Dear design office,

We study how to catch fish while leaving unwanted animals and the seabed alone. We need a camera-guided beam trawl: a towed sledge trawl whose net mouth can change between fishing on the bottom and letting animals pass beneath its lower edge. Please plan for two a year. First trials are in a flume tank, with the trawl hung from its beam, and then at sea.

Our boat tows at up to 3 knots with two 16 mm ropes, each ending in a 12 mm dee shackle with a 24 mm jaw. Allow 1 kN in each rope. A 9 mm cable from the surface brings 48 V and data. Equipment on board runs at 24 V and may draw 320 W continuously. It works in salt water to 100 m, rated IP68, and is proof-tested at 15 bar.

The mouth should sweep at least 1.5 m, with its upper edge at least 0.45 m off the bottom. When raised, the middle of the lower edge must clear the bottom by 200 mm, even with 5 kg of weed on it. Our software needs up to half a second to recognise an animal. The mouth must then finish changing before that animal reaches its lower edge, at full towing speed.

When fishing, the lower edge must stay on the bottom and ride over 75 mm stones across the middle of the mouth without forcing the drive. It must hold its position without power. A snag must not wreck the drive, and the crew must be able to put it right on deck.

Without net and ropes, the trawl must fit a deck space 2.3 m wide and 2 m long, and weigh no more than 100 kg in air. When hauled, the beam also carries 500 N of catch.

Regards,
Fishing gear research group

---

**How much time the animal gives us**

Three knots is 1.54 m/s. I put the camera about 600 mm above the soles and 163 mm ahead of the beam. Tilted 30° down, it looks at the seabed 1.04 m further ahead. The middle of the lower edge, when fishing, is 1.35 m behind the beam. An animal at the aim point is therefore 2.55 m from it, or 1.65 s away.

Recognition takes 0.5 s, which leaves 1.15 s to move. Raising the whole trawl with the boat's winch cannot be relied on in that time, so only the lower edge moves, driven on board.

**Frames and beam**

Two sledge frames stand 2 m apart, with a beam 510 mm above their soles. Each frame is a hoop of S355 flat bar: an 80 x 6 shoe and a 60 x 6 arch, bent on the easy side and butt welded. A tube hoop would need a separate runner; flat bar is its own. Laser-cut S235 straps, webs and towing plates are welded in. Each 8 mm towing plate has three holes 55 mm apart, so the crew can trim the towing height.

Yellow HDPE panels close the frame sides. Their 8.5 mm holes round M6 bolts leave room to grow in the sun.

The beam is 6061 tube, 80 x 3, and weighs 4 kg; steel of the same size would weigh 12. With 500 N at mid-span it sees 250 N m / 13,470 mm³ = 19 MPa. It slides into steel sockets and is held by M10 cross bolts, so the frames come off for transport.

**A lower edge that can be pushed down**

A rope can be lifted but not pressed down. I therefore lay a steel bow inside the footrope, hinged at the frames' heels and reaching 822 mm aft. It is S355 tube, 35 x 2, with open ends so that it floods and drains. With 2 kN on its middle, each leg bends by 1 kN x 457 mm at the push rods, or 282 MPa before any twist is added. If the pins let the legs roll, the middle itself bends by 2 kN x 1,680 mm / 4, or 519 MPa, past S355's 355. The whole bow must be worked out, and its tube thickened, before release.

**One drive, two push rods**

A drive at each side would double the motors and shaft seals, and the two would have to keep step. One drive turns a 25 x 3 stainless cross shaft in three acetal bushes. At its ends, 60 mm arms work push rods to the bow.

The rods must push as well as pull. The worst load is the full overload torque in one rod at its shortest lever: 144 N m / 45 mm = 3.2 kN. A tube 18 x 2, pinned 884 mm apart, buckles at π² x 210,000 x 3,267 / 884² = 8.7 kN. A solid 25 x 10 flat would buckle at 5.5 kN and weigh two and a half times as much.

**Stones and snags**

A rigid drive would take every stone through its gear. I put a crank on the drive, an equal 100 mm lever on the cross shaft and a slotted bronze link between them. The link lifts through the end of its slot and presses through a spring of about 10.3 N/mm. Its 35 mm of travel lets the middle of the bow rise about 86 mm.

The bow touches bottom at -43° of crank angle, and the drive goes on to -48°. That stretches the spring to about 295 N, or 26 N m at the crank. I estimate that the net's pull at 3 knots lifts with 19, so the bow should stay down.

For snags, a 5 mm coiled pin joins crank and output shaft. It parts at 11.5 kN x 12.5 mm = 144 N m. That is ISO 8750's least strength, so some of each batch must be sheared to find the most. The bow then drops and trails, and the pin is driven out and renewed on deck.

**Torque and speed at the crank**

Five kilograms of weed at the middle asks about 11 N m with the bow raised. With the ground gear and the water's drag I estimate 35 to 50 N m, still to be measured.

- Rated: a 250 W motor through a 100:1 strain wave gear gives 0.96 x 100 x 0.7 = 67 N m.
- Peak: 14.3 A gives 120 N m, under the shear pin.
- Speed: the 60° of travel takes 0.67 s at 90°/s, and 0.74 s with the battery down at 21 V.
- Holding: a spring-applied 1.5 N m brake holds 1.5 x 100 = 150 N m at the crank without power, and about 210 with the gear's friction.

**Keeping 100 m of water out**

Motor, gear, brake and driver board are built on one nose, and a can slides over them. Two 25 bar lip seals and a dirt wiper run on a replaceable ceramic sleeve. What passes them drains onto a sensing tape ahead of the gear.

The electronics and battery have their own 158 mm housings. At proof pressure the wall, which is 4 mm thick at the seals, sees 1.5 x 79 / 4 = 30 MPa. Each end has two O-rings, and notches let the crew lever the caps out. The housings, drive and pods carry zinc anodes.

A converter on a sea-cooled cap turns 48 V into 28 V and floats a 24 V, 20 Ah battery, which covers the drive's short peaks. Leads are tied along the beam, with free loops at the tilting lamps and camera. A stocking on an eye bolt takes the cable's pull.

**Making two a year**

No moulds or castings pay at this volume. Plates are laser-cut, pins and housings turned, and clamps milled from plate. Acetal serves for lightly loaded clamps, anodised aluminium for the beam caps and for those that hold shaft and drive. Holes that must line up across a weld are finished after welding. Bow and push rods are galvanised inside and out, then painted. Net, ropes, bearings, gear, motor and most electronics are bought; the control and driver boards are made for the job.

**Putting it together**

Frames, drive, housings and pods are built on the bench. The frames slide onto the beam, then the housings and the cross shaft with its drive are clamped on. Instruments and leads follow, then headrope, ground gear and net. The electronics tray draws out of its tube without disturbing the camera.

**Check against the brief**

- Deck space: met; 2.09 m over the panel bolts and about 1.7 m long.
- Mass: estimated at 75 to 86 kg; under 100, to be weighed.
- Mouth: met for width, 1.67 m at its narrower upper seams. The headrope is 0.52 m up at its ends; its middle has no floats and is to be tested.
- Raised edge: met in the middle, 272 mm. Near the heels the bow clears only about 66 mm, and the shoes and roller still run on the bottom.
- Time to change: 0.5 + 0.74 s against 1.65 s; acceleration and drag to be tested.
- Staying on the bottom: 26 N m against an estimated 19; to be tested. Only the middle touches: the bow's corners ride up to 27 mm off. The heel pivots must come lower, or the group say whether that gap may stay.
- Stones: the middle can rise 86 mm, enough for 75 mm stones; whether it climbs steep ones is to be tested. Beside the heels a stone over 66 mm lifts the frame.
- Power: met; 192 W for the drive at rated torque plus 57 W for the rest. Peaks reach about 400 W for a second.
- Towing: the shackle pins fit the 13 mm holes, and 1 kN on a 12 mm pin in 8 mm plate is 10 MPa; met there, whole frame to be pull-tested.
- Catch: met in the beam; with 100 kg of trawl also put at mid-span it sees 55 MPa, or about 165 beside a hole, and 6061-T6 yields at 240. Net, ropes and their anchorages to be tested.
- Flume tank: two ropes round the beam carry the trawl; how level it hangs is to be tested. The drive needs its depth gauge 1 m down, so about 1.5 m of water; the group must still tell us the tank's depth.
- Depth, proof pressure and IP68: to be tested.
- Holding without power: met; even without the gear's friction, the brake's 150 N m is three times the 50 I estimate at most in work.
- Snags: to be tested; the shear pin protects the drive in most positions. When the raised bow is pushed up from below, the lever meets its buffer first and the trawl itself must lift; the buffer's stop pin has yet to be worked out for that.

The least reserve is in the push rod's pin at the bow. At 3.2 kN, 37 mm out from the boss, it takes 118 N m, twice the 59 N m that folds its 12 mm shank in 316. Before release the rod's eye must move next to the boss, or the pin get a thicker shank in stronger steel. It should be inspected after any snag. The linkage has no guard, so the controller keeps the drive dead above 1 m of depth. Software alone is too little to trust a hand to: before reaching in, the crew must turn the red stop switch on the computer housing, which opens both drive relays whatever the controller does. The bow must also lie on the deck or be lashed, because the brake no longer holds it once the shear pin is out.

design.py (build123d, millimetres) builds the pieces and their assembly, and ends with product, the parts list, where each made piece names the folder of its shop programs. Its other words: bodies: what moves as one, the first standing still; joins: how the copies of a body hold; joints: a tree, each at 0 in the pose drawn; stops: copies that meet at the end of a range; loops: pins that close a linkage; couples: gears, screws, belts and cables; springs: their two ends; cables: drawn only; order: each copy with the way it comes from, and how far; show: about six seconds of the product at work; slings: cloth or cord fast to two bodies; carries: the load of its use; yearly: how many are made in a year; spec: the ratings, loads, sizes and flows of such a product; drives: what moves each axis; tools: tool points with their payload; balances: it walks, flies, swims or balances; unit: two parts of one bought reducer or screw. Part 1 of 4:

FILE: design.py
"""Camera-guided beam trawl: two sledge frames, a beam with its instruments, a footrope lift and the net."""
import math
from collections import namedtuple

from build123d import *

# X points aft from the beam's axis, Y along the beam, Z up. Flat pieces are drawn with x aft and y up.

# ---- Side frames (heights from the sole)
SOLE_Z = 65
FRAME_Y, ARCH_W, SHOE_W, BAR_T = 1000, 60, 80, 6
FRAME_OUT = FRAME_Y + ARCH_W / 2
CROWN, CROWN_R = (-12, 250), 197
FRONT_LEG, REAR_LEG, NOSE = 67, 37, 41          # slopes in degrees
TOE_X, TOE_R, HEEL_X, HEEL_R, KNUCKLE_R, BUTT = -222, 60, 502, 70, 20, 35
FLAT_T, STRAP_T = 5, 6                          # upright and brace; straps and crown web
UPRIGHT_X, UPRIGHT_W, BRACE_W, BRACE_RUN = 210, 50, 20, 85
STRAP_W, LOW_ROW, HIGH_ROW = 18, 118, 232
PANEL_IN, PANEL_OUT = FRAME_Y - UPRIGHT_W / 2 - STRAP_T, FRAME_Y + UPRIGHT_W / 2 + STRAP_T       # the straps lie on the upright's edges, the panels on the straps
PANEL_T, PANEL_HOLE = 6, 8.5                    # the holes leave the panel room to grow in the sun
OUTER_PANEL = [(-220, 8, 55), (-293, 72, 15), (-160, 386, 65), (-40, 400, 400), (176, 382, 70), (262, 288, 200), (512, 96, 4), (122, 94, 25), (86, 8, 25)]
INNER_PANEL = [(-219, 8, 55), (-294, 74, 15), (-182, 386, 50), (115, 378, 120), (205, 325, 10), (205, 8, 5)]
OUTER_BOLTS = {LOW_ROW: (-255, -205, 107, 225, 390), HIGH_ROW: (-205, -155, 193, 292)}
INNER_BOLTS = {LOW_ROW: (-250, -185, -135, 40, 85, 130), HIGH_ROW: (-180, -130, 65, 105, 145)}
PAD, PAD_AT, PAD_SCREWS, WEB_FOOT = (172, 56, 12), (2, 386), [(-58, 15), (58, 15)], 385
TOW_T, TOW_HOLE, TOW_PITCH, TOW_HEIGHT, TOW_STANDOFF, TOW_ANGLE = 8, 13, 55, 283, 39, 13
TOW_OUTLINE = [(-266, 316, 25), (-330, 178, 50), (-296, 112, 6)]
EYE_X, EYE_Y, EYE_ROD, EYE_R, EYE_LEG = 392, 958, 12, 30, 24      # the heel eye holds the footrope's end
LUG_T, HEEL_LUG_W, HEEL_LUG_Y, HEADROPE_LUG_W = 8, 36, 954, 32      # lugs for the foot bow and the headrope
ANODE, ANODE_HEIGHT, HOUSING_ANODE = (48, 15), 175, (20, 10)      # each frame and each sealed housing has its own zinc

# ---- Beam and its clamps (measured from the beam's axis, but the cheeks' heights from the sole)
BEAM_D, BEAM_WALL, BEAM_HEIGHT, BEAM_END = 80, 3, 510, 1034
BEAM_Z = SOLE_Z + BEAM_HEIGHT
SOCKET_D, SOCKET_BORE, SOCKET_L, CROSS_HOLE = 96, 81, 100, 10.5
CHEEK_R, CHEEK_T, CHEEK_Y, CHEEK_HOLE = 57, 6, 25, (-62, 463)
CHEEK_FOOT = [(-50, 505), (-79, 470), (-85, 425), (72, 420), (50, 490)]
PLATE_T, CLAMP_GAP, CLAMP_BOLT, CLAMP_HALF, CLAMP_EAR, CAP_R = 20, 1, 54, 65, 30, 50
DOWEL, DOWEL_SEAT, DOWEL_HOLE = (10, 24), 18, 10.1      # a dowel in each clamp places it on the beam and takes its torque
BLOCK_Y, BLOCK_W, BLOCK_REACH = 870, 70, 98
INSERT, CLAMP_THREAD_L = (12, 18), 26           # steel inserts take the clamp screws in the instrument blocks
SENSOR_X, SENSOR_BORE, SENSOR_TOP, ALTIMETER_L, GAUGE_L = -68, 40, 77, 250, 110
HEADROPE_X, HEADROPE_Y, HEADROPE_SAG = 126, 952, 200
CAMERA_ARM_W, CAMERA_SEAT, CAMERA_LEAN, CAMERA_TILT = 50, (-108, 36), 45, 30
TETHER_D, TETHER_CLIP_AT, TETHER_CLIP_REACH, CLIP_FOOT_T, SENSOR_SCREW_L = 9, (-26, CLAMP_HALF, 10), 12, 3, 10
ANCHOR_Y, ANCHOR_R, ANCHOR_ROD, ANCHOR_REACH, ANCHOR_L = -215, 14, 8, 18, 100       # an eye bolt through the beam takes the tether's pull
STOCKING, STOCKING_OFFSET, STOCKING_BAIL, STOCKING_LEAN = (12, 200), 7, (60, 3), 8

# ---- Footrope lift: two short arms work push rods, which raise a steel bow under the footrope or press it on the seabed
SHAFT_AT, SHAFT_D, SHAFT_WALL, SHAFT_PLAY = (85, -15), 25, 3, 0.02
CROSS_PIN, SHEAR_PIN = (8, 45), (5, 45)         # the shear pin bears 11.5 kN on the shaft's radius: it parts at 144 N m, and is driven out and renewed on deck
BUSH_D, BUSH_FLANGE, BUSH_PLAY, SHAFT_FLOAT = 32, (40, 3.5), 0.25, 0.5      # pressing takes 0.08 of the bush's play
HUB_D, HUB_L, HUB_STEP, HUB_PIN_Z = 44, 45, (38, 11), 28
LINKAGE_T, ARM_T, ARM_L, ARM_DIP, ARM_ROOT_R, ARM_TIP_R = 8, 8, 60, 123, 30, 15
PUSH_ROD_D, PUSH_ROD_WALL = 18, 2               # a tube, so that one rod alone stays straight until the shear pin parts
FORK_SEAT, FORK_LAP, FORK_PLAY, FORK_LEAD = 38, 20, 0.3, 1      # from its pin, each flat eye passes the arm or the footrope before its fork takes the tube
CRANK_L, CRANK_DIP, LINK_L, LIFT_RANGE, STOP_MARGIN = 100, 18, 73, (-48, 12), 3
PIN_D, PIN_PLAY, PIN_HEAD, PIN_FLATS, PIN_SHANK, PIN_END, THRUST, END_PLAY = 16, 0.08, (24, 6), 21, (12, 7.5), 25, (17, 30, 3), 1
THRUST_T, NUT_WASHER = THRUST[2], (10.5, 20, 2)
PIVOT_BUSH = (30, THRUST_T, 20)                 # flange, its length, spigot
GIVE, SLOT_PLAY, SLOT_RIM, LINK_TOP, LINK_NECK = 35, 0.3, 18, 232, 20       # the link lifts through its slot's end and presses through a spring, so the bow rides over stones
Spring = namedtuple("Spring", "wire outside coils stretch")
LINK_SPRING, POST, POST_GROOVE = Spring(5, 30, 34, 21), (12, 22), (9, 5.5, 16)      # 215 N as fitted, 575 N at the slot's far end
STOP_PIN, BUFFER, BUFFER_ALONG = (12, 35), (20, 15), 36
DRIVE_Y, DRIVE_AT = -350, (SHAFT_AT[0], SHAFT_AT[1] + LINK_L)
BRACKET_OUTLINE = [(60, -65, 40), (104, -84, 16), (122, -62, 16), (136, 55, 60), (134, 96, 25), (108, 127, 18), (58, 110, 30), (34, 65, 12)]

# ---- Sealed housings, for 100 m of water: a spigot with two O-rings, held by radial screws
Seal, Port = namedtuple("Seal", "outside seat cord recess"), namedtuple("Port", "thread flats ring sleeve")
HOUSING, CAN = Seal(158, 150, 3, 120), Seal(100, 91, 2.5, 60)
TUBE_WALL, FLANGE_T, SPIGOT_L, SPIGOT_PLAY, CAP_FLOOR, SCREW_LINE, RING_LINES = 5, 6, 28, 0.1, 8, 6, (15, 22.5)
RING_SQUEEZE, RING_ROOM, PORT_CIRCLE, PORT_STUD, PORT_CORD = 0.2, 1.35, 90, 20, 1.5
SMALL, LARGE = Port(10, 19, 12.5, 16), Port(12, 22, 15, 20)     # signal ports; tether, battery and drive
PRY_NOTCH, TUBE_SCREW_START = (16, 3), 45       # two notches in each end of a tube, between its screws, to lever the cap out
VENT_AT, STOP_AT, CAP_ANODE_AT, DRIVE_PORT_CIRCLE, DRIVE_ANODE_CIRCLE = (0, -46), (-46, 0), (47, 47), 30, 72
MOUTH_STEP, MOUTH_L = 1.5, 9.5                  # the mouth is wider, so that the rings pass the screw holes untouched
SADDLE_RISE, SADDLE_BOLT, SADDLE_HALF, SADDLE_STRAP_T = 147, 96, 108, 10
COMPUTER_Y, COMPUTER_L, COMPUTER_LEAN, COMPUTER_SADDLES = 325, 280, 52, (347, 575)     # the tray draws out short of the camera
BATTERY_Y, BATTERY_L, BATTERY_LEAN, BATTERY_SADDLES = 520, 136, -30, (546, 630)
PACK, PACK_TAPE, CUSHION = (144, 72), (3, 15, 40), (146, 112, 6)     # tape and cushions are squeezed by a third
PACK_SOCKET, PACK_SOCKET_Y, PULL_STRAP = (24, 10, 8), -18, (80, 20, 8)
TRAY_L, TRAY_W, TRAY_T, TRAY_FOOT, TRAY_SCREWS, TRAY_FLANGE_W, TRAY_RIM = 237, 140, 2, (50, 24), [(-15, 15), (15, 15)], 110, 73
BOARD_T, CONTROL_BOARD, STANDOFF_L = 1.6, (110, 100), 8
Mount = namedtuple("Mount", "x along across")   # middle on its tray or cap, and the pitch of its four holes
CONTROL_MOUNT, SWITCH_MOUNT, CONVERTER_MOUNT, COMPUTER_MOUNT = Mount(92, 100, 90), Mount(72, 38, 38), Mount(0, 48.3, 50.8), Mount(177, 86, 58)
CONTROL_PLUGS = {"battery": (-44, -28), "gauge": (-44, -9), "altimeter": (-44, 8), "drive": (-44, 28), "near lamp": (-2, 42), "far lamp": (16, 42),
                 "converter": (46, 24), "computer": (46, 0), "leak": (46, -22), "pack leak": (46, -32), "stop loop": (16, -42), "stop switch": (28, -42)}
TRAY_WAYS, TRAY_WAY_D, GROMMET, TRAY_ACCESS = [(112, -58), (112, 58), (190, 58)], 14, (10, 17, 2), 10

# ---- Drive, along its axis from the bracket's face
NOSE_PILOT, NOSE_FLANGE, NOSE_BOLTS, TRAIN_D, CAN_L = (56, 23), 10, 76, 89, 280
LIP_SEAL, SEAL_SLEEVE_L = (35, 47, 7), 24       # a dirt wiper and two 25 bar seals, packed with grease, run on a ceramic sleeve that is renewed from the front
DRAIN, LEAK_TAPE = (4, -44), (0.3, 10, -38, -255)       # what passes the seals drips from between the bearings onto a sensing tape, ahead of gear and board
OUTPUT_BEARING, ROTOR_BEARING = (30, 37, 55, 13), (15, 19.2, 28, 7)
OUTPUT_FRONT, OUTPUT_SPACER, OUTPUT_SHOULDER, OUTPUT_FLANGE, OUTPUT_BOLTS = -2, 34, 35, (48, -68, -78), 36
OUTPUT_REAR = OUTPUT_FRONT - 2 * OUTPUT_BEARING[3] - OUTPUT_SPACER
GEAR_D, GEAR_FRONT, GEAR_REAR, GEAR_BOLTS, GEAR_CUP, GEAR_PILOT, GEAR_RATIO = 85, -105, -115, 75, 63, 20, 100     # strain wave set, size 25
STATOR_D, STATOR_BORE, STACK_FRONT, STACK_REAR, ROTOR_SEAT = 60, 36.4, -135, -161, 20
ROTOR_FRONT, ROTOR_REAR, ROTOR_ENDS, ROTOR_END_D, ROTOR_FLAT, ROTOR_BORE, WAVE_HUB = -127, -170, (-95, -200), 12, 5.2, 5.5, -99
CARRIER_REAR, SHIELD_REAR, BRAKE, BRAKE_BOLTS, LEAD_SLOT = -173, -183, (56, 20), 48, (29, 16, 8)
SPACER_L, SPACER_STUD, DRIVER_D, DRIVER_NOTCH, MAGNET, MAGNET_CUP = 35, 8, 86, (14, 11), (8, 3), (12, 14)
MAGNET_GAP = 2.2                                # to the board, whose encoder chip hangs 1.2 under it
ROD_D, ROD_L, ROD_THREADS, ROD_BUSH, PRELOAD_WASHER = 4, 134, (9, 7), (9.5, 0.75, 6), (22, 27.5, 1.5)
DRIVER_PLUGS = {"supply": (-33, 0), "motor": (25.5, 0), "hall": (4, 35), "bus": (-14, 33), "brake": (0, -36)}
DRIVER_Z = SHIELD_REAR - SPACER_L

# ---- Lamp and camera pods, along their axis from the pivot
POD_FRONT, POD_REAR, POD_FRONT_D, POD_REAR_D, POD_CAP, POD_FLATS, POD_FLAT_D = 36, -58, 86, 79, (66, 32), 39.5, 22
WINDOW, WINDOW_SEAT, POD_ROOM, POD_WEB, MODULE_SCREWS, POD_WAY = (70, 12), 18, 50, (-12, -18), 38, (17, 10)
WINDOW_MOUTH, WINDOW_CONE = 72, (26.5, 29.2)    # the window's ring passes the circlip's groove untouched
POD = Seal(POD_CAP[0], 58, 2.5, 24)
YOKE_T, YOKE_W, YOKE_HALF, YOKE_RISE, YOKE_SCREW, YOKE_X, FRICTION = 4, 22, 44, 78, 16, -16, (20, 5)
YOKE_HEAD_R, TILT_PIN, TILT_PIN_R, TILT_PIN_FOOT = 19, (6, 14), 15, 33      # a pin in a quarter notch ends the tilt
LAMP_TOE, PLUG_L = 30, 48                       # the lamps are turned in, so that their beams cross where the camera looks

# ---- Ground gear and net
ROPE_D, FOOT_HALF, FOOT_LEG, FOOT_CORNER_R, BOSOM_ANGLE, FOOT_RISE, TERMINAL = 14, 900, 505, 150, 30, 14, (30, 8)
STROP_D, STROP_R, HITCH_R, FOOT_START = 8, 10.2, 8, 140       # a strop joins each end of the footrope to its heel eye
FLOAT, FLOAT_BORE, FLOAT_STOP, HANGER_RUN = (56, 76), 15, (19, 8), 340
FLOAT_RUNS, LASHING_RUNS = (432, 820, 1100, 1380), (115, 500, 640, 755, 900, 1020, 1165, 1315, 1440)      # along the footrope from each eye
SINKER, SINKER_RUNS = (28, 50), (70,)
BOW_D, BOW_WALL, BOW_HALF, BOW_RISE = 35, 2, 840, 11        # the bow lies inside the footrope and under its floats; its open ends flood and drain it
BOW_NOSE, BOW_PIN, BOW_LEG, BOW_CORNER_R, BOW_STRAIGHT = 25, 365, 490, 120, 70      # from its pivots; 2 kN on its middle gives 320 MPa
BOSS_D, BOSS_THREAD_L = 22, 28
COLLAR_D, COLLAR_TAPER = 30, (22, 28)           # the long heel boss stands on a wide collar, which leads its bending into the flanks of the bow's thin tube
HANGER_W, HANGER_T, DISC_DROPS, FEELER, FEELER_DIP = 20, 8, (46, 118), (150, 18, 8), 12
HANGER_BUSH = (30, 25, 20)                      # flange, its length, spigot: it holds the hanger outside the float and the push rod, so that it folds flat
DISC_D, DISC_T, PLUMMET_D, PLUMMET_AT = 65, 20, 28, (535, -26)
TWINE_D, MESHES_ACROSS, MESHES_ALONG, BELLY_FULLNESS = 6, (32, 10, 36), 6, 3      # meshes across top, side and belly; along each bay
NET_ROWS = [    # top's middle (x, height), upper seam (x, y, height), lower seam, belly's middle
    (350, 516, 200, 835, 516, 575, 876, 120, 1440, 325),
    (750, 590, 500, 850, 400, 900, 850, 190, 1620, 328),
    (1100, 660, 750, 820, 352, 1150, 790, 256, 1800, 332),
    (1400, 715, 1000, 770, 435, 1400, 710, 290, 2000, 346),
    (1850, 780, 1550, 620, 515, 1800, 590, 322, 2300, 368),
    (2500, 765, 2400, 430, 610, 2500, 420, 410, 2850, 415),
    (3250, 780, 3200, 290, 695, 3250, 280, 500, 3400, 470),
    (4000, 845, 4000, 190, 775, 4000, 185, 600, 4050, 550),
    (4700, 860, 4700, 140, 810, 4700, 135, 685, 4700, 640),
    (5050, 800, 5050, 20, 795, 5050, 20, 775, 5050, 770)]
HOIST_Y, COIL_AT, COIL_R, COIL_TURNS = 250, (-112, -125, 112), 105, 10

# ---- Standard sizes
PITCH = {3: 0.5, 4: 0.7, 5: 0.8, 6: 1, 8: 1.25, 10: 1.5, 12: 1.75}
TAP_DRILL = {3: 2.5, 4: 3.3, 5: 4.2, 6: 5, 8: 6.8, 10: 8.5, 12: 10.2}
CLEARANCE = {3: 3.4, 4: 4.5, 5: 5.5, 6: 6.6, 8: 9, 10: 11}
CAP_HEAD = {3: 5.5, 4: 7, 5: 8.5, 6: 10, 8: 13}
HEXAGON = {6: (10, 4), 8: (13, 5.3), 10: (16, 6.4)}
Clip = namedtuple("Clip", "groove free t width")                             # DIN 471 and DIN 472
CLIP_12, CLIP_30, CLIP_55, CLIP_72 = Clip(11.5, 15.5, 1, 1.1), Clip(28.6, 35.6, 1.5, 1.6), Clip(58, 48, 2, 2.15), Clip(75, 63, 2.5, 2.65)

DOWN, UP, AFT, AHEAD, FAR, NEAR = (0, 0, -1), (0, 0, 1), (1, 0, 0), (-1, 0, 0), (0, 1, 0), (0, -1, 0)
BASE = (Align.CENTER, Align.CENTER, Align.MIN)
TOP = (Align.CENTER, Align.CENTER, Align.MAX)


def sin(angle):
    return math.sin(math.radians(angle))


def cos(angle):
    return math.cos(math.radians(angle))


def polar(radius, angle):
    return radius * cos(angle), radius * sin(angle)


def circle_of(d, count, start=0):
    return [polar(d / 2, start + 360 * k / count) for k in range(count)]


def corners_of(mount):
    return [(mount.x + a * mount.along / 2, b * mount.across / 2) for a in (-1, 1) for b in (-1, 1)]


# ---- Sketches and features that many pieces share
def outline(corners, plane=Plane.XY):
    """A polygon through (x, y) or (x, y, corner radius)."""
    with BuildSketch(plane) as sketch:
        Polygon(*[c[:2] for c in corners], align=None)
        for x, y, radius in (c for c in corners if len(c) > 2):
            fillet(sketch.vertices().sort_by_distance((x, y, 0))[0], radius)
    return sketch.sketch


def turned(*corners):
    """Half the section of a round piece, through (diameter, z) or (diameter, z, chamfer)."""
    with BuildSketch(Plane.XZ) as sketch:
        Polygon(*[(c[0] / 2, c[1]) for c in corners], align=None)
        for d, z, size in (c for c in corners if len(c) > 2):
            chamfer(sketch.vertices().sort_by_distance((d / 2, z, 0))[0], size)
    return sketch.sketch


def band(inside, outside, z0, z1):
    return turned((inside, z0), (outside, z0), (outside, z1), (inside, z1))


def taper(length, root, tip):
    """A lever's outline: two rounds and their tangents."""
    lean = math.degrees(math.acos((root - tip) / length))
    (x0, y0), (x1, y1) = polar(root, lean), polar(tip, lean)
    with BuildSketch() as sketch:
        with BuildLine():
            ThreePointArc((x0, y0), (-root, 0), (x0, -y0))
            Line((x0, -y0), (length + x1, -y1))
            ThreePointArc((length + x1, -y1), (length + tip, 0), (length + x1, y1))
            Line((length + x1, y1), (x0, y0))
        make_face()
    return sketch.sketch


Drilling = namedtuple("Drilling", "at along d depth tap tap_depth sink ream", defaults=(None, None, None, None))


def clear(at, along, screw, depth, sink=None):
    return Drilling(at, along, CLEARANCE[screw], depth, sink=sink)


def tapped(at, along, screw, depth):
    """A thread of that depth, with three pitches drilled under it."""
    return Drilling(at, along, TAP_DRILL[screw], depth + 3 * PITCH[screw], screw, depth)


def through(at, along, screw, thickness):
    return tapped(at, along, screw, thickness + 2 * PITCH[screw])


def radial(d, z, count, start=0):
    """Places round a diameter, each with the way in."""
    return [((x, y, z), (-2 * x / d, -2 * y / d, 0)) for x, y in circle_of(d, count, start)]


def drill(holes):
    """Cuts these holes in the part that is being built."""
    for hole in holes:
        wide = hole.tap or hole.ream or hole.d
        mouth = hole.sink or wide
        steps = [(mouth, -0.5), (mouth, 0), (wide, (mouth - wide) / 2)] if hole.sink else [(wide, -0.5)]
        steps += [(wide, hole.tap_depth), (hole.d, hole.tap_depth), (hole.d, hole.depth)] if hole.tap else [(wide, hole.depth)]
        seat = Plane(hole.at, z_dir=hole.along)
        revolve(seat * turned((0, -0.5), *steps, (0, hole.depth + 0.3 * hole.d)), Axis(hole.at, hole.along), mode=Mode.SUBTRACT)


def ring_root(seal):
    return round(seal.seat - 2 * (1 - RING_SQUEEZE) * seal.cord)


def ring_groove(seal, z):
    half = round(RING_ROOM * seal.cord, 1) / 2
    return band(ring_root(seal), seal.seat + 1, z - half, z + half)


def mouth(seal, z, way):
    """Corners of a sealing bore, from its open end at z inward."""
    wide = seal.seat + MOUTH_STEP
    return [(wide, z, 0.5), (wide, z + way * MOUTH_L), (seal.seat, z + way * (MOUTH_L + MOUTH_STEP))]


def spigot_root(seal, z, way):
    """Corners of the step that fills that mouth, from the flange at z outward."""
    d = seal.seat - SPIGOT_PLAY
    return [(d + MOUTH_STEP, z), (d + MOUTH_STEP, z + way * (MOUTH_L - 0.5)), (d, z + way * (MOUTH_L + 0.25))]


def reamed(at, along, d, depth):
    return Drilling(at, along, d - 0.2, depth, ream=d)


def cross_hole(d, across, z):
    """For a pin right through a shaft or hub."""
    return Drilling((0, across / 2, z), NEAR, d, across + 1)


def pin_hole(x, y, thickness, d=PIN_SHANK[0]):
    return reamed((x, y, thickness), DOWN, d, thickness + 5)


def slot_outline(length, width):
    with BuildSketch() as sketch:
        SlotCenterToCenter(length, width)
    return sketch.sketch


def anode_thread(at, along):
    return tapped(at, along, 5, 8)


# ---- Side frame
def front_x(y, inward=0):
    """The front leg's middle line at that height, or a line so far inside it."""
    return CROWN[0] + ((y - CROWN[1]) * cos(FRONT_LEG) - CROWN_R + inward) / sin(FRONT_LEG)


def rear_x(y, inward=0):
    return CROWN[0] + (CROWN_R - inward - (y - CROWN[1]) * cos(REAR_LEG)) / sin(REAR_LEG)


def rear_y(x, inward=0):
    return CROWN[1] + (CROWN_R - inward - (x - CROWN[0]) * sin(REAR_LEG)) / cos(REAR_LEG)


NOSE_Y = BAR_T / 2 + (TOE_X - front_x(BAR_T / 2)) / (cos(NOSE) / sin(NOSE) + cos(FRONT_LEG) / sin(FRONT_LEG))
APEX_Y = (rear_x(0) - front_x(0)) / (cos(FRONT_LEG) / sin(FRONT_LEG) + cos(REAR_LEG) / sin(REAR_LEG))
FRONT_BUTT_Y, REAR_BUTT_Y = NOSE_Y + BUTT * sin(FRONT_LEG), rear_y(HEEL_X) + BUTT * sin(REAR_LEG)
FRONT_BUTT, REAR_BUTT = (front_x(FRONT_BUTT_Y), FRONT_BUTT_Y), (rear_x(REAR_BUTT_Y), REAR_BUTT_Y)
SHOE_PATH = [FRONT_BUTT, (front_x(NOSE_Y), NOSE_Y, KNUCKLE_R), (TOE_X, BAR_T / 2, TOE_R), (HEEL_X, BAR_T / 2, HEEL_R), (HEEL_X, rear_y(HEEL_X), KNUCKLE_R), REAR_BUTT]
ARCH_PATH = [REAR_BUTT, (front_x(APEX_Y), APEX_Y, CROWN_R), FRONT_BUTT]
TOW_HOLES = [(front_x(y, -TOW_STANDOFF), y) for y in (TOW_HEIGHT - k * TOW_PITCH * sin(FRONT_LEG) for k in range(3))]


def bent_flat(path, width):
    """Flat bar bent on its easy side along a path; the width is centred on z = 0."""
    with BuildPart() as bar:
        with BuildLine() as line:
            FilletPolyline(*[p[:2] for p in path], radius=[p[2] for p in path[1:-1]])
        with BuildSketch(Plane(path[0], x_dir=UP, z_dir=Vector(path[1][:2]) - Vector(path[0]))):
            Rectangle(width, BAR_T)
        sweep(path=line.wire())
    return bar.part


def make_shoe():
    return bent_flat(SHOE_PATH, SHOE_W)


def make_arch():
    return bent_flat(ARCH_PATH, ARCH_W)


UPRIGHT_L = rear_y(UPRIGHT_X + FLAT_T / 2, BAR_T / 2) - BAR_T
UPRIGHT_HOLES = [clear((FLAT_T / 2, 0, ANODE_HEIGHT - BAR_T), AHEAD, 8, FLAT_T + 1)]


def make_upright():
    slope = FLAT_T / 2 * sin(REAR_LEG) / cos(REAR_LEG)
    with BuildPart() as upright:
        side = [(-FLAT_T / 2, 0), (FLAT_T / 2, 0), (FLAT_T / 2, UPRIGHT_L - slope), (-FLAT_T / 2, UPRIGHT_L + slope)]
        extrude(outline(side, Plane.XZ), UPRIGHT_W / 2, both=True)
        drill(UPRIGHT_HOLES)
    return upright.part


BRACE_L = BRACE_RUN / cos(45)


def make_knee_brace():
    half = FLAT_T / 2
    with BuildPart() as brace:
        extrude(outline([(half, half), (half, BRACE_L - half), (-half, BRACE_L + half), (-half, -half)], Plane.XZ), BRACE_W / 2, both=True)
    return brace.part


def strap_holes(bolts, row):
    return [through((x, row, STRAP_T), DOWN, 6, STRAP_T) for x in bolts[row]]


def strap(bolts, row):
    """A strap that carries one row of panel bolts: the outer ones reach the rear leg, the inner ones the upright."""
    low, high, inside = row - STRAP_W / 2, row + STRAP_W / 2, BAR_T / 2
    blunt = row - STRAP_W / 8
    end = [(UPRIGHT_X + FLAT_T, low), (UPRIGHT_X + FLAT_T, high)]
    if bolts is OUTER_BOLTS:
        end = [(rear_x(blunt, inside), low), (rear_x(blunt, inside), blunt), (rear_x(high, inside), high)]
    with BuildPart() as bar:
        extrude(outline([(front_x(low, inside), low), *end, (front_x(high, inside), high)]), STRAP_T, UP)
        drill(strap_holes(bolts, row))
    return bar.part


def make_outer_low_strap():
    return strap(OUTER_BOLTS, LOW_ROW)


def make_outer_high_strap():
    return strap(OUTER_BOLTS, HIGH_ROW)


def make_inner_low_strap():
    return strap(INNER_BOLTS, LOW_ROW)


def make_inner_high_strap():
    return strap(INNER_BOLTS, HIGH_ROW)


def make_towing_plate():
    top, bottom = TOW_OUTLINE[0][1], TOW_OUTLINE[-1][1]
    with BuildPart() as plate:
        extrude(outline([(front_x(top, -BAR_T / 2), top), *TOW_OUTLINE, (front_x(bottom, -BAR_T / 2), bottom)]), TOW_T, UP)
        with Locations(*TOW_HOLES):
            Hole(TOW_HOLE / 2)
    return plate.part


CROWN_WEB_HOLES = [through((PAD_AT[0] + x, PAD_AT[1] + y, STRAP_T), DOWN, 6, STRAP_T) for x, y in PAD_SCREWS]


def make_crown_web():
    with BuildPart() as web:
        with BuildSketch():
            with Locations(CROWN):
                Circle(CROWN_R - BAR_T / 2)
            with Locations((CROWN[0], WEB_FOOT)):
                Rectangle(CROWN_R + 20, CROWN_R, align=(Align.CENTER, Align.MIN), mode=Mode.INTERSECT)
        extrude(amount=STRAP_T)
        drill(CROWN_WEB_HOLES)
    return web.part


def make_socket_cheek():
    with BuildPart() as cheek:
        with BuildSketch() as sketch:
            Polygon(*CHEEK_FOOT, align=None)
            fillet(sketch.vertices().sort_by_distance(CHEEK_FOOT[1])[0], 20)
            with Locations((0, BEAM_HEIGHT)):
                Circle(CHEEK_R)
                Circle(SOCKET_D / 2 + 0.15, mode=Mode.SUBTRACT)
            with Locations(CROWN):
                Circle(CROWN_R + BAR_T / 2, mode=Mode.SUBTRACT)
            with Locations(CHEEK_HOLE):
                Circle(6, mode=Mode.SUBTRACT)
        extrude(amount=CHEEK_T)
    return cheek.part


SOCKET_HOLES = [Drilling(at, way, CROSS_HOLE, 12) for at, way in radial(SOCKET_D, BEAM_END - FRAME_Y, 2)]


def make_beam_socket():
    with BuildPart() as socket:
        revolve(turned((SOCKET_BORE, 0, 1), (SOCKET_D, 0, 1), (SOCKET_D, SOCKET_L, 1), (SOCKET_BORE, SOCKET_L, 1)))
        drill(SOCKET_HOLES)
    return socket.part


def make_heel_eye():
    with BuildPart() as eye:
        with BuildLine() as line:
            Line((EYE_R, 0), (EYE_R, EYE_LEG))
            ThreePointArc((EYE_R, EYE_LEG), (0, EYE_LEG + EYE_R), (-EYE_R, EYE_LEG))
            Line((-EYE_R, EYE_LEG), (-EYE_R, 0))
        with BuildSketch(Plane((EYE_R, 0, 0), z_dir=FAR)):
            Circle(EYE_ROD / 2)
        sweep(path=line.wire())
    return eye.part


def lug(reach, width, holes):
    """A tab with a round end about its hole, and a square foot so far ahead of it."""
    with BuildPart() as tab:
        with BuildSketch():
            Circle(width / 2)
            Rectangle(reach, width, align=(Align.MAX, Align.CENTER))
        extrude(amount=LUG_T)
        drill(holes)
    return tab.part


HEEL_LUG_HOLES, HEADROPE_LUG_HOLES = [pin_hole(0, 0, LUG_T, PIVOT_BUSH[2])], [clear((0, 0, LUG_T), DOWN, 8, LUG_T + 1)]


def make_heel_lug():
    return lug(BOW.position.X - HEEL_X - BAR_T / 2, HEEL_LUG_W, HEEL_LUG_HOLES)


def make_headrope_lug():
    return lug(HEADROPE_X - SOCKET_D / 2, HEADROPE_LUG_W, HEADROPE_LUG_HOLES)


def bolt_spots(bolts):
    return [(x, row) for row in bolts for x in bolts[row]]


def panel_holes(bolts):
    return [Drilling((x, y, PANEL_T), DOWN, PANEL_HOLE, PANEL_T + 1) for x, y in bolt_spots(bolts)]


def panel(corners, bolts):
    with BuildPart() as sheet:
        extrude(outline(corners), PANEL_T, UP)
        drill(panel_holes(bolts))
    return sheet.part


def make_outer_panel():
    return panel(OUTER_PANEL, OUTER_BOLTS)


def make_inner_panel():
    return panel(INNER_PANEL, INNER_BOLTS)


PAD_HOLES = [clear((x, y, PAD[2]), DOWN, 6, PAD[2] + 1, sink=13.5) for x, y in PAD_SCREWS]


def make_crown_pad():
    with BuildPart() as pad:
        with BuildSketch():
            RectangleRounded(*PAD[:2], 12)
        extrude(amount=PAD[2])
        drill(PAD_HOLES)
    return pad.part


# ---- Beam and clamps
SADDLE_SEATS = [(y, 90 + lean) for lean, places in ((COMPUTER_LEAN, COMPUTER_SADDLES), (BATTERY_LEAN, BATTERY_SADDLES)) for y in places]
DOWEL_SEATS = [(-BLOCK_Y, 0), (BLOCK_Y, 0), (DRIVE_Y + PLATE_T / 2, 0), (0, 180), *SADDLE_SEATS]      # along the beam, and round it from aft
BEAM_HOLES = [Drilling(at, way, d, BEAM_WALL + 3) for d, places in (
    (CROSS_HOLE, radial(BEAM_D, -FRAME_Y, 2) + radial(BEAM_D, FRAME_Y, 2)), (CLEARANCE[8], radial(BEAM_D, -ANCHOR_Y, 2)),
    (DOWEL_HOLE, [place for y, angle in DOWEL_SEATS for place in radial(BEAM_D, -y, 1, angle)])) for at, way in places]


def make_beam():
    with BuildPart() as beam:
        revolve(band(BEAM_D - 2 * BEAM_WALL, BEAM_D, -BEAM_END, BEAM_END))
        drill(BEAM_HOLES)
    return beam.part


def ear_holes(thickness):
    return [clear((CLAMP_EAR, y, thickness / 2), AHEAD, 8, CLAMP_EAR) for y in (-CLAMP_BOLT, CLAMP_BOLT)]


def clamp_threads(side, thickness, size=8):
    """The two threads in the split face of a piece that lies on that side of the beam."""
    return [tapped((side * CLAMP_GAP, y, thickness / 2), (side, 0, 0), size, CLAMP_THREAD_L) for y in (-CLAMP_BOLT, CLAMP_BOLT)]


def dowel_hole(side, thickness):
    return reamed((side * BEAM_D / 2, 0, thickness / 2), (side, 0, 0), DOWEL[0], DOWEL_SEAT + 1)


def yoke_threads(seat, lean, thickness, toe=0):
    return [tapped((seat[0] + z * sin(toe), seat[1], thickness / 2 + z * cos(toe)), (sin(lean), -cos(lean), 0), 6, 16) for z in (-YOKE_SCREW, YOKE_SCREW)]


def half_ring(inside, outside, ear, half):
    """A clamp's half with two ears, on the +x side of its split."""
    root = math.sqrt(outside ** 2 - ear ** 2)
    with BuildSketch() as sketch:
        with BuildLine():
            Polyline((ear, root), (ear, half), (CLAMP_GAP, half), (CLAMP_GAP, -half), (ear, -half), (ear, -root))
            ThreePointArc((ear, -root), (outside, 0), (ear, root))
        make_face()
        for y in (-1, 1):
            fillet(sketch.vertices().sort_by_distance((ear, y * root))[0], 6)
            fillet(sketch.vertices().sort_by_distance((ear, y * half))[0], 2)
        Circle(inside, mode=Mode.SUBTRACT)
    return sketch.sketch


def make_beam_cap():
    with BuildPart() as cap:
        extrude(half_ring(BEAM_D / 2, CAP_R, CLAMP_EAR, CLAMP_HALF), PLATE_T, UP)
        drill(ear_holes(PLATE_T))
    return cap.part


INSERT_SEATS = clamp_threads(-1, BLOCK_W, INSERT[0])
INSTRUMENT_BLOCK_HOLES = [
    Drilling((SENSOR_X, CLAMP_HALF, BLOCK_W / 2), NEAR, SENSOR_BORE, 2 * CLAMP_HALF + 1),
    tapped((-BLOCK_REACH, 0, BLOCK_W / 2), AFT, 5, SENSOR_SCREW_L + 3),
    *INSERT_SEATS, *[hole for toe in (-LAMP_TOE, LAMP_TOE) for hole in yoke_threads((YOKE_X, CLAMP_HALF), 0, BLOCK_W, toe)]]      # one block serves both sides


def make_instrument_block():
    with BuildPart() as block:
        extrude(outline([(-CLAMP_GAP, -CLAMP_HALF), (-CLAMP_GAP, CLAMP_HALF), (-BLOCK_REACH, CLAMP_HALF, 5), (-BLOCK_REACH, -CLAMP_HALF, 5)]), BLOCK_W, UP)
        Hole(BEAM_D / 2)
        drill(INSTRUMENT_BLOCK_HOLES)
    return block.part


def bore_seat(at, d):
    """Bores the clamp plate that is being built, with a lead-in at both mouths."""
    revolve(Pos(*at) * turned((0, 0), (d + 1, 0), (d, 0.5), (d, PLATE_T - 0.5), (d + 1, PLATE_T), (0, PLATE_T)), Axis((*at, 0), UP), mode=Mode.SUBTRACT)


BUSH_BLOCK_HOLES = [*ear_holes(PLATE_T), dowel_hole(1, PLATE_T)]


def make_bush_block():
    neck, end = CLAMP_BOLT - 13, SHAFT_AT[0] + 27
    with BuildPart() as block:
        extrude(outline([(CLAMP_GAP, -CLAMP_HALF), (CLAMP_EAR, -CLAMP_HALF, 2), (CLAMP_EAR, -neck, 6), (end, -neck, 24), (end, 2, 24),
                         (CLAMP_EAR, neck + 3, 6), (CLAMP_EAR, CLAMP_HALF, 2), (CLAMP_GAP, CLAMP_HALF)]), PLATE_T, UP)
        Hole(BEAM_D / 2)
        bore_seat(SHAFT_AT, BUSH_D)
        drill(BUSH_BLOCK_HOLES)
    return block.part


CAMERA_ARM_HOLES = [*clamp_threads(-1, CAMERA_ARM_W), *yoke_threads(CAMERA_SEAT, CAMERA_LEAN, CAMERA_ARM_W), tapped(TETHER_CLIP_AT, NEAR, 6, 16), dowel_hole(-1, CAMERA_ARM_W)]


def make_camera_arm():
    (x, y), (dx, dy) = CAMERA_SEAT, polar(18, CAMERA_LEAN)
    with BuildPart() as arm:
        extrude(outline([(-CLAMP_GAP, -CLAMP_HALF), (-CLAMP_GAP, CLAMP_HALF), (-42, CLAMP_HALF, 15), (x + dx, y + dy, 8), (x - dx, y - dy, 5), (-42, -CLAMP_HALF, 15)]), CAMERA_ARM_W, UP)
        Hole(BEAM_D / 2)
        drill(CAMERA_ARM_HOLES)
    return arm.part


SADDLE_HOLES = [*clamp_threads(1, PLATE_T), dowel_hole(1, PLATE_T), *[tapped((SADDLE_RISE - CLAMP_GAP, y, PLATE_T / 2), AHEAD, 8, 26) for y in (-SADDLE_BOLT, SADDLE_BOLT)]]
SADDLE_STRAP_HOLES = [clear((CLAMP_EAR, y, PLATE_T / 2), AHEAD, 8, CLAMP_EAR) for y in (-SADDLE_BOLT, SADDLE_BOLT)]


def make_saddle():
    top = SADDLE_RISE - CLAMP_GAP
    side = [(CLAMP_GAP, CLAMP_HALF), (62, CLAMP_HALF, 20), (top - 36, SADDLE_HALF, 10), (top, SADDLE_HALF)]
    with BuildPart() as saddle:
        extrude(outline([(x, -y, *r) for x, y, *r in side] + side[::-1]), PLATE_T, UP)
        Hole(BEAM_D / 2)
        with Locations((SADDLE_RISE, 0)):
            Hole(HOUSING.outside / 2)
        drill(SADDLE_HOLES)
    return saddle.part


def make_saddle_strap():
    with BuildPart() as half:
        extrude(half_ring(HOUSING.outside / 2, HOUSING.outside / 2 + SADDLE_STRAP_T, CLAMP_EAR, SADDLE_HALF), PLATE_T, UP)
        drill(SADDLE_STRAP_HOLES)
    return half.part


# ---- Footrope lift
def buffer_spot(centre, lift, side):
    """Where a buffer stands so that the lever about that centre meets it at that lift."""
    sine = (ARM_ROOT_R - ARM_TIP_R) / CRANK_L
    across = (ARM_ROOT_R + BUFFER[0] / 2 - BUFFER_ALONG * sine) / math.sqrt(1 - sine ** 2)
    spot = Vector(BUFFER_ALONG, side * across).rotate(Axis.Z, -lift - CRANK_DIP)
    return centre[0] + spot.X, centre[1] + spot.Y


BUFFER_SPOTS = [buffer_spot(SHAFT_AT, LIFT_RANGE[1] + STOP_MARGIN, -1), buffer_spot(DRIVE_AT, LIFT_RANGE[0] - STOP_MARGIN, 1)]
NOSE_SPOTS = circle_of(NOSE_BOLTS, 6, 15)
BRACKET_BOLT_HOLES = [clear((DRIVE_AT[0] + x, DRIVE_AT[1] - y, 0), UP, 6, PLATE_T + 1) for x, y in NOSE_SPOTS]
BRACKET_COUNTERBORE = (11, 7)
BRACKET_JIG_HOLES = [*clamp_threads(1, PLATE_T), dowel_hole(1, PLATE_T), *[reamed((x, y, 0), UP, STOP_PIN[0], PLATE_T + 5) for x, y in BUFFER_SPOTS]]


def make_drive_bracket():
    with BuildPart() as bracket:
        extrude(outline([(CLAMP_GAP, CLAMP_HALF), (CLAMP_GAP, -CLAMP_HALF), *BRACKET_OUTLINE]), PLATE_T, UP)
        Hole(BEAM_D / 2)
        bore_seat(SHAFT_AT, BUSH_D)
        bore_seat(DRIVE_AT, NOSE_PILOT[0])
        with Locations(*[hole.at for hole in BRACKET_BOLT_HOLES]):
            Cylinder(BRACKET_COUNTERBORE[0] / 2, BRACKET_COUNTERBORE[1], align=BASE, mode=Mode.SUBTRACT)
        drill(BRACKET_BOLT_HOLES + BRACKET_JIG_HOLES)
    return bracket.part


PUSH_ROD_Y = FOOT_HALF + TERMINAL[1] / 2 + THRUST_T      # the rods' inner faces
ARM_Y = PUSH_ROD_Y + LINKAGE_T + THRUST_T       # the arms' inner faces
SHAFT_END, LEVER_Y = ARM_Y + HUB_STEP[1], DRIVE_Y + PLATE_T + BUSH_FLANGE[1] + SHAFT_FLOAT
CROSS_SHAFT_HOLES = [cross_hole(CROSS_PIN[0], SHAFT_D, z) for z in (HUB_PIN_Z - SHAFT_END, LEVER_Y + HUB_PIN_Z, SHAFT_END - HUB_PIN_Z)]


def make_cross_shaft():
    with BuildPart() as shaft:
        revolve(band(SHAFT_D - 2 * SHAFT_WALL, SHAFT_D, -SHAFT_END, SHAFT_END))        # ground tube, h8; the lead-ins are in the hubs and bushes
        drill(CROSS_SHAFT_HOLES)
    return shaft.part


def make_shaft_bush():
    bore, seat, (flange, t) = SHAFT_D + BUSH_PLAY, BUSH_D + 0.08, BUSH_FLANGE
    with BuildPart() as bush:
        revolve(turned((bore, t, 0.5), (flange, t, 0.5), (flange, 0), (seat, 0), (seat, -PLATE_T, 0.8), (bore, -PLATE_T, 0.5)))
    return bush.part


HUB_BORE = SHAFT_D + SHAFT_PLAY


def hub(pin):
    step, shoulder = HUB_STEP
    with BuildPart() as sleeve:
        revolve(turned((HUB_BORE, 0, 0.5), (step, 0, 0.5), (step, shoulder), (HUB_D, shoulder), (HUB_D, HUB_L, 1), (HUB_BORE, HUB_L, 0.5)))
        drill([cross_hole(pin[0], HUB_D, HUB_PIN_Z)])
    return sleeve.part


def make_hub():
    return hub(CROSS_PIN)


def make_crank_hub():
    return hub(SHEAR_PIN)


def lever(length, thickness):
    with BuildPart() as plate:
        extrude(taper(length, ARM_ROOT_R, ARM_TIP_R), thickness, UP)
        Hole(HUB_STEP[0] / 2 + 0.3)
        drill([pin_hole(length, 0, thickness)])
    return plate.part


def make_lift_arm():
    return lever(ARM_L, ARM_T)


def make_lever():
    return lever(CRANK_L, LINKAGE_T)


LINK_HOLES = [pin_hole(LINK_L, 0, LINKAGE_T, PIN_D), pin_hole(LINK_TOP, 0, LINKAGE_T)]


def make_link():
    """From the lever's pin, which slides in its slot, past the crank's pin to the spring's post."""
    with BuildPart() as link:
        with BuildSketch() as sketch:
            Rectangle(LINK_TOP, LINK_NECK, align=(Align.MIN, Align.CENTER))
            with Locations((LINK_L, 0), (LINK_TOP, 0)):
                Circle(ARM_TIP_R)
            with Locations((-GIVE / 2, 0)):
                SlotCenterToCenter(GIVE, 2 * SLOT_RIM)
            fillet(sketch.vertices().filter_by(lambda corner: abs(abs(corner.Y) - LINK_NECK / 2) < 0.01), 10)
            with Locations((-GIVE / 2, 0)):
                SlotOverall(GIVE + PIVOT_BUSH[2] + 0.08, PIVOT_BUSH[2] + SLOT_PLAY, mode=Mode.SUBTRACT)
        extrude(amount=LINKAGE_T)
        drill(LINK_HOLES)
    return link.part


HOOK_REACH = (POST_GROOVE[0] + LINK_SPRING.wire) / 2
LINK_SPRING_L = LINK_TOP + 2 * HOOK_REACH


def make_link_spring():
    wire, outside = LINK_SPRING.wire, LINK_SPRING.outside
    radius, hook = (outside - wire) / 2, outside - 2 * wire
    with BuildPart() as spring:
        revolve(band(hook, outside, hook, LINK_SPRING_L - hook))
        with Locations(*[Plane((0, 0, z), x_dir=AFT, z_dir=FAR) for z in (radius, LINK_SPRING_L - radius)]):
            Torus(radius, wire / 2)
        Box(2 * outside, 2 * outside, LINK_SPRING_L, align=BASE, mode=Mode.INTERSECT)
    return spring.part


def flanged_bush(flange, length, spigot):
    """The spigot stands above z = 0, and is a press fit in a hole of its size."""
    bore, seat = PIN_D + 0.2, spigot + 0.08
    with BuildPart() as bush:
        revolve(turned((bore, -length, 0.5), (flange, -length, 0.5), (flange, 0), (seat, 0), (seat, LINKAGE_T, 0.5), (bore, LINKAGE_T, 0.3)))
    return bush.part


def make_pivot_bush():
    return flanged_bush(*PIVOT_BUSH)


JOINT_PIN_L, ROLLER_PIN_L, PIN_RELIEF = LINKAGE_T + THRUST_T + END_PLAY, DISC_T + 2 * THRUST_T + END_PLAY, (7.8, PIN_SHANK[1] + 3)
ROD_PIN_L, SPRING_PIN_L, SPRING_POST_L = JOINT_PIN_L + TERMINAL[1], JOINT_PIN_L + THRUST_T, THRUST_T + END_PLAY
HANGER_PIN_L = ROD_PIN_L + HANGER_BUSH[1] + HANGER_T


def shoulder_pin(journal, post=False):
    """The shoulder lies at z = 0, journal and head above it. The shank under it takes the bending, and the M10 thread only holds it in."""
    d, (head, height), (neck, relief), shank, grip = PIN_D - PIN_PLAY, PIN_HEAD, PIN_RELIEF, PIN_SHANK[0] - 0.03, PIN_SHANK[1]
    top, (root, width, middle) = journal + height, POST_GROOVE
    with BuildPart() as pin:
        revolve(turned((0, -PIN_END), (10, -PIN_END, 1), (10, -relief), (neck, -relief), (neck, -grip), (shank, -grip, 0.5), (shank, 0), (d, 0), (d, journal),
                       (head, journal), (head, top, 0.8), (0, top)))
        Box(PIN_FLATS, head + 2, 4 * (journal + PIN_END), mode=Mode.INTERSECT)
        if post:
            revolve(turned((0, top), (POST[0], top), (POST[0], top + POST[1], 1), (0, top + POST[1])))
            revolve(band(root, POST[0] + 1, top + middle - width / 2, top + middle + width / 2), mode=Mode.SUBTRACT)
    return pin.part


def make_spring_pin():
    return shoulder_pin(SPRING_PIN_L, post=True)


def make_spring_post():
    return shoulder_pin(SPRING_POST_L, post=True)


def make_rod_pin():
    return shoulder_pin(ROD_PIN_L)


def make_joint_pin():
    return shoulder_pin(JOINT_PIN_L)


def make_hanger_pin():
    return shoulder_pin(HANGER_PIN_L)


def make_roller_pin():
    return shoulder_pin(ROLLER_PIN_L)


# ---- Sealed housings
def tube_holes(seal, length):
    return [clear(at, way, 4, TUBE_WALL + 2, sink=9) for z in (SCREW_LINE, length - SCREW_LINE) for at, way in radial(seal.outside, z, 4, TUBE_SCREW_START)]

def sealed_tube(seal, length, bore):
    seat, (width, depth) = SPIGOT_L + 1, PRY_NOTCH
    middle = [(seal.seat, length - seat), (bore, length - seat - 2), (bore, seat + 2), (seal.seat, seat)] if bore < seal.seat else []
    with BuildPart() as tube:
        revolve(turned(*mouth(seal, 0, 1)[::-1], (seal.outside, 0, 0.5), (seal.outside, length, 0.5), *mouth(seal, length, -1), *middle))
        with BuildSketch(Plane.YZ):
            with Locations((0, 0), (0, length)):
                SlotOverall(width, 2 * depth)
        extrude(amount=seal.outside, both=True, mode=Mode.SUBTRACT)
        drill(tube_holes(seal, length))
    return tube.part


HOUSING_BORE = HOUSING.outside - 2 * TUBE_WALL


def make_computer_tube():
    return sealed_tube(HOUSING, COMPUTER_L, HOUSING_BORE)


def make_battery_tube():
    return sealed_tube(HOUSING, BATTERY_L, HOUSING_BORE)


def make_drive_can():
    return sealed_tube(CAN, CAN_L, CAN.seat)    # bored right through, 1 clear of the motor all round


def spigot_threads(seal, z=SCREW_LINE, count=4, start=0, depth=10):
    return [tapped(at, way, 4, depth) for at, way in radial(seal.seat - SPIGOT_PLAY + MOUTH_STEP, z, count, start)]


def ports(port, spots):
    return [through((x, y, -FLANGE_T), UP, port.thread, FLANGE_T + CAP_FLOOR) for x, y in spots]


def cap_anodes(*spots):
    return [anode_thread((x, y, -FLANGE_T), UP) for x, y in spots]


COMPUTER_PORTS, BATTERY_PORTS, ONE_PORT = circle_of(PORT_CIRCLE, 8, 22.5), circle_of(PORT_CIRCLE / 2, 2), [(0, 0)]
SIGNAL_PORTS, POWER_PORTS, TETHER_PORT = (1, 2, 5, 6, 7), (0, 3), 4
DRIVE_VENT, DRIVE_PORT = circle_of(DRIVE_PORT_CIRCLE, 2, 45)
CAP_ANODE, DRIVE_ANODES = cap_anodes(CAP_ANODE_AT), cap_anodes(*circle_of(DRIVE_ANODE_CIRCLE, 2, 135))
PORT_CAP_HOLES = ports(SMALL, [COMPUTER_PORTS[k] for k in SIGNAL_PORTS]) + ports(LARGE, [COMPUTER_PORTS[k] for k in (*POWER_PORTS, TETHER_PORT)])
CONVERTER_CAP_HOLES, VENT_CAP_HOLES = ports(SMALL, [VENT_AT, STOP_AT]) + CAP_ANODE, ports(SMALL, ONE_PORT) + CAP_ANODE
BATTERY_CAP_HOLES, DRIVE_CAP_HOLES = ports(LARGE, BATTERY_PORTS), ports(LARGE, [DRIVE_PORT]) + ports(SMALL, [DRIVE_VENT]) + DRIVE_ANODES
CONVERTER_THREADS = [tapped((x, y, CAP_FLOOR), DOWN, 3, 8) for x, y in corners_of(CONVERTER_MOUNT)]
TRAY_THREADS = [tapped((x, y - TRAY_T / 2, CAP_FLOOR), DOWN, 4, 7.5) for x, y in TRAY_SCREWS]


def end_cap(seal, holes):
    """The flange lies under z = 0, the spigot above."""
    spigot = seal.seat - SPIGOT_PLAY
    with BuildPart() as cap:
        revolve(turned((0, -FLANGE_T), (seal.outside, -FLANGE_T, 1), (seal.outside, 0), *spigot_root(seal, 0, 1), (spigot, SPIGOT_L, 1),
                       (seal.recess, SPIGOT_L, 0.5), (seal.recess, CAP_FLOOR), (0, CAP_FLOOR)))
        for z in RING_LINES:
            revolve(ring_groove(seal, z), mode=Mode.SUBTRACT)
        drill(holes + spigot_threads(seal))
    return cap.part


def make_port_cap():
    return end_cap(HOUSING, PORT_CAP_HOLES + TRAY_THREADS)


def make_converter_cap():
    """The converter is screwed to its floor with heat paste, and so cooled by the sea."""
    return end_cap(HOUSING, CONVERTER_CAP_HOLES + CONVERTER_THREADS)


def make_vent_cap():
    return end_cap(HOUSING, VENT_CAP_HOLES)


def make_battery_cap():
    return end_cap(HOUSING, BATTERY_CAP_HOLES)


def make_drive_cap():
    return end_cap(CAN, DRIVE_CAP_HOLES)


def washer(bore, outside, thickness):
    with BuildPart() as ring:
        revolve(band(bore, outside, 0, thickness))
    return ring.part


def make_pack_cushion():
    return washer(CUSHION[1], CUSHION[0], CUSHION[2])


def channel(x0, x1, height, t):
    """The section of sheet folded up at both ends, with an inside radius of one thickness."""
    return outline([(x0, height), (x0, 0, 2 * t), (x1, 0, 2 * t), (x1, height), (x1 - t, height), (x1 - t, t, t), (x0 + t, t, t), (x0 + t, height)], Plane.XZ)


TRAY_SIDE = [(0, TRAY_FOOT[0] / 2), (23, TRAY_FOOT[0] / 2), (31, TRAY_W / 2), (TRAY_L - 22, TRAY_W / 2), (TRAY_L - 12, TRAY_FLANGE_W / 2), (TRAY_L, TRAY_FLANGE_W / 2)]
TRAY_HOLES = [*[(x, y, 4.2) for mount in (CONTROL_MOUNT, SWITCH_MOUNT, COMPUTER_MOUNT) for x, y in corners_of(mount)], *[(x, y, TRAY_WAY_D) for x, y in TRAY_WAYS]]


def make_tray():
    with BuildPart() as tray:
        extrude(channel(0, TRAY_L, TRAY_RIM + TRAY_T, TRAY_T), TRAY_W, both=True)
        extrude(outline([(x, -y) for x, y in TRAY_SIDE] + TRAY_SIDE[::-1]), TRAY_W, both=True, mode=Mode.INTERSECT)
        with Locations(Plane((0, 0, TRAY_T / 2), z_dir=AFT)):       # the far flange's rim rests in the tube
            Cylinder(TRAY_RIM, TRAY_L, align=BASE, mode=Mode.INTERSECT)
        with Locations((0, 0, TRAY_FOOT[1])):
            Box(4 * TRAY_T, TRAY_W, TRAY_W, align=BASE, mode=Mode.SUBTRACT)
        for x, y, d in TRAY_HOLES:
            with Locations((x, y)):
                Hole(d / 2)
        drill([clear((0, y, z), AFT, 4, TRAY_T + 1) for y, z in TRAY_SCREWS] + [Drilling((TRAY_L, y, z), AHEAD, TRAY_ACCESS, TRAY_T + 1) for y, z in TRAY_SCREWS])
    return tray.part


CONTROL_HOLES, DRIVER_HOLES = corners_of(CONTROL_MOUNT._replace(x=0)), circle_of(GEAR_BOLTS, 4, 45)


def make_control_board():
    with BuildPart() as board:
        with BuildSketch():
            Rectangle(*CONTROL_BOARD)
            with Locations(*CONTROL_HOLES):
                Circle(1.6, mode=Mode.SUBTRACT)
        extrude(amount=BOARD_T)
    return board.part


def make_driver_board():
    with BuildPart() as board:
        with BuildSketch():
            Circle(DRIVER_D / 2)
            with Locations((DRIVER_D / 2, 0)):  # the motor's leads pass here
                RectangleRounded(2 * DRIVER_NOTCH[1], DRIVER_NOTCH[0], 3, mode=Mode.SUBTRACT)
            with Locations(*DRIVER_HOLES):
                Circle(2.15, mode=Mode.SUBTRACT)
        extrude(amount=BOARD_T)
    return board.part


# ---- Drive
GEAR_SPOTS, OUTPUT_SPOTS, BRAKE_SPOTS = circle_of(GEAR_BOLTS, 12), circle_of(OUTPUT_BOLTS, 8), circle_of(BRAKE_BOLTS, 3, 60)
SHIELD_SPOTS = circle_of(GEAR_BOLTS, 4, 15)
GEAR_LIP, GEAR_SEAT, CLIP_WAY = 3, GEAR_D + 0.03, 42       # the shaft's circlip passes behind the seals spread
NOSE_FACE_HOLES = [tapped((x, y, 0), DOWN, 6, 14) for x, y in NOSE_SPOTS]
NOSE_GEAR_HOLES = [tapped((x, y, GEAR_FRONT), UP, 4, 10) for x, y in GEAR_SPOTS]
NOSE_RADIAL_HOLES = [*spigot_threads(CAN, -NOSE_FLANGE - SCREW_LINE), Drilling((0, TRAIN_D / 2, DRAIN[1]), NEAR, DRAIN[0], (TRAIN_D - OUTPUT_BEARING[2]) / 2 + 1)]
SEAL_SEAT = NOSE_PILOT[1] - 3 * LIP_SEAL[2]


def make_drive_nose():
    pilot, front, spigot = NOSE_PILOT[0] - 0.04, NOSE_PILOT[1], CAN.seat - SPIGOT_PLAY
    seat, neck, room, rear = OUTPUT_BEARING[2], -NOSE_FLANGE - SPIGOT_L, GEAR_CUP + 4, GEAR_FRONT - GEAR_LIP
    with BuildPart() as nose:
        revolve(turned((LIP_SEAL[1], front, 0.8), (pilot, front, 1), (pilot, 0), (CAN.outside, 0, 1), (CAN.outside, -NOSE_FLANGE), *spigot_root(CAN, -NOSE_FLANGE, -1),
                       (spigot, neck + 2), (TRAIN_D, neck), (TRAIN_D, rear, 0.5), (GEAR_SEAT, rear, 0.5), (GEAR_SEAT, GEAR_FRONT), (room, GEAR_FRONT),
                       (room, OUTPUT_REAR - 5), (seat, OUTPUT_REAR - 5, 0.8), (seat, OUTPUT_FRONT), (seat - 6, OUTPUT_FRONT), (seat - 6, 0), (CLIP_WAY, 0),
                       (CLIP_WAY, SEAL_SEAT), (LIP_SEAL[1], SEAL_SEAT)))
        for z in RING_LINES:
            revolve(ring_groove(CAN, -NOSE_FLANGE - z), mode=Mode.SUBTRACT)
        revolve(band(seat - 1, CLIP_55.groove, OUTPUT_REAR - CLIP_55.width, OUTPUT_REAR), mode=Mode.SUBTRACT)
        drill(NOSE_FACE_HOLES + NOSE_GEAR_HOLES + NOSE_RADIAL_HOLES)
    return nose.part


OUTPUT_D, HUB_SEAT = OUTPUT_BEARING[0], LEVER_Y - DRIVE_Y
OUTPUT_END = HUB_SEAT + HUB_L
SHEAR_HOLE = cross_hole(SHEAR_PIN[0], SHAFT_D, HUB_SEAT + HUB_PIN_Z)
OUTPUT_HOLES = [*[through((x, y, OUTPUT_FLANGE[2]), UP, 6, OUTPUT_FLANGE[1] - OUTPUT_FLANGE[2]) for x, y in OUTPUT_SPOTS], tapped((0, 0, OUTPUT_FLANGE[2] - 3), UP, 4, 9)]


def make_output_shaft():
    (flange, front, rear), end, track, seat, pilot = OUTPUT_FLANGE, SHAFT_D - SHAFT_PLAY, OUTPUT_D - SHAFT_PLAY, OUTPUT_D + 0.01, GEAR_PILOT - 0.02
    with BuildPart() as shaft:
        revolve(turned((0, OUTPUT_END), (end, OUTPUT_END, 1), (end, HUB_SEAT), (track, HUB_SEAT, 0.5), (track, OUTPUT_FRONT), (seat, OUTPUT_FRONT), (seat, OUTPUT_REAR),
                       (OUTPUT_SHOULDER, OUTPUT_REAR), (OUTPUT_SHOULDER, front), (flange, front), (flange, rear, 0.5), (pilot, rear), (pilot, rear - 3, 0.5), (0, rear - 3)))
        revolve(band(CLIP_30.groove, OUTPUT_D + 1, OUTPUT_FRONT, OUTPUT_FRONT + CLIP_30.width), mode=Mode.SUBTRACT)
        drill([*OUTPUT_HOLES, SHEAR_HOLE])
    return shaft.part


def make_bearing_spacer():
    bore = OUTPUT_D + 0.1
    with BuildPart() as spacer:
        revolve(turned((bore, 0, 0.3), (OUTPUT_SHOULDER, 0, 0.3), (OUTPUT_SHOULDER, OUTPUT_SPACER, 0.3), (bore, OUTPUT_SPACER, 0.3)))
    return spacer.part


CARRIER_SCREW_SEAT = GEAR_REAR - 12
CARRIER_REAR_HOLES = [*[Drilling((x, y, CARRIER_REAR), UP, 8, CARRIER_SCREW_SEAT - CARRIER_REAR) for x, y in GEAR_SPOTS], *[tapped((x, y, CARRIER_REAR), UP, 4, 12) for x, y in SHIELD_SPOTS]]
CARRIER_FRONT_HOLES = [clear((x, y, GEAR_REAR), DOWN, 4, GEAR_REAR - CARRIER_SCREW_SEAT + 1) for x, y in GEAR_SPOTS]


def make_motor_carrier():
    seat, shoulder, front = ROTOR_BEARING[2], ROTOR_FRONT + ROTOR_BEARING[3], GEAR_REAR + GEAR_LIP
    with BuildPart() as carrier:
        revolve(turned((GEAR_SEAT, front, 0.5), (TRAIN_D, front, 0.5), (TRAIN_D, CARRIER_REAR, 0.5), (STATOR_D, CARRIER_REAR, 0.8), (STATOR_D, STACK_FRONT),
                       (STATOR_D - 3, STACK_FRONT), (STATOR_D - 3, ROTOR_FRONT), (seat, ROTOR_FRONT, 0.5), (seat, shoulder), (seat - 3, shoulder), (seat - 3, GEAR_REAR - 2),
                       (GEAR_CUP + 3, GEAR_REAR - 2), (GEAR_CUP + 3, GEAR_REAR), (GEAR_SEAT, GEAR_REAR)))
        with Locations(*[(x, y, CARRIER_SCREW_SEAT) for x, y in GEAR_SPOTS]):
            Cylinder(4, CARRIER_SCREW_SEAT - CARRIER_REAR, align=TOP, mode=Mode.SUBTRACT)
        drill([hole for hole in CARRIER_REAR_HOLES if hole.tap] + CARRIER_FRONT_HOLES)
    return carrier.part
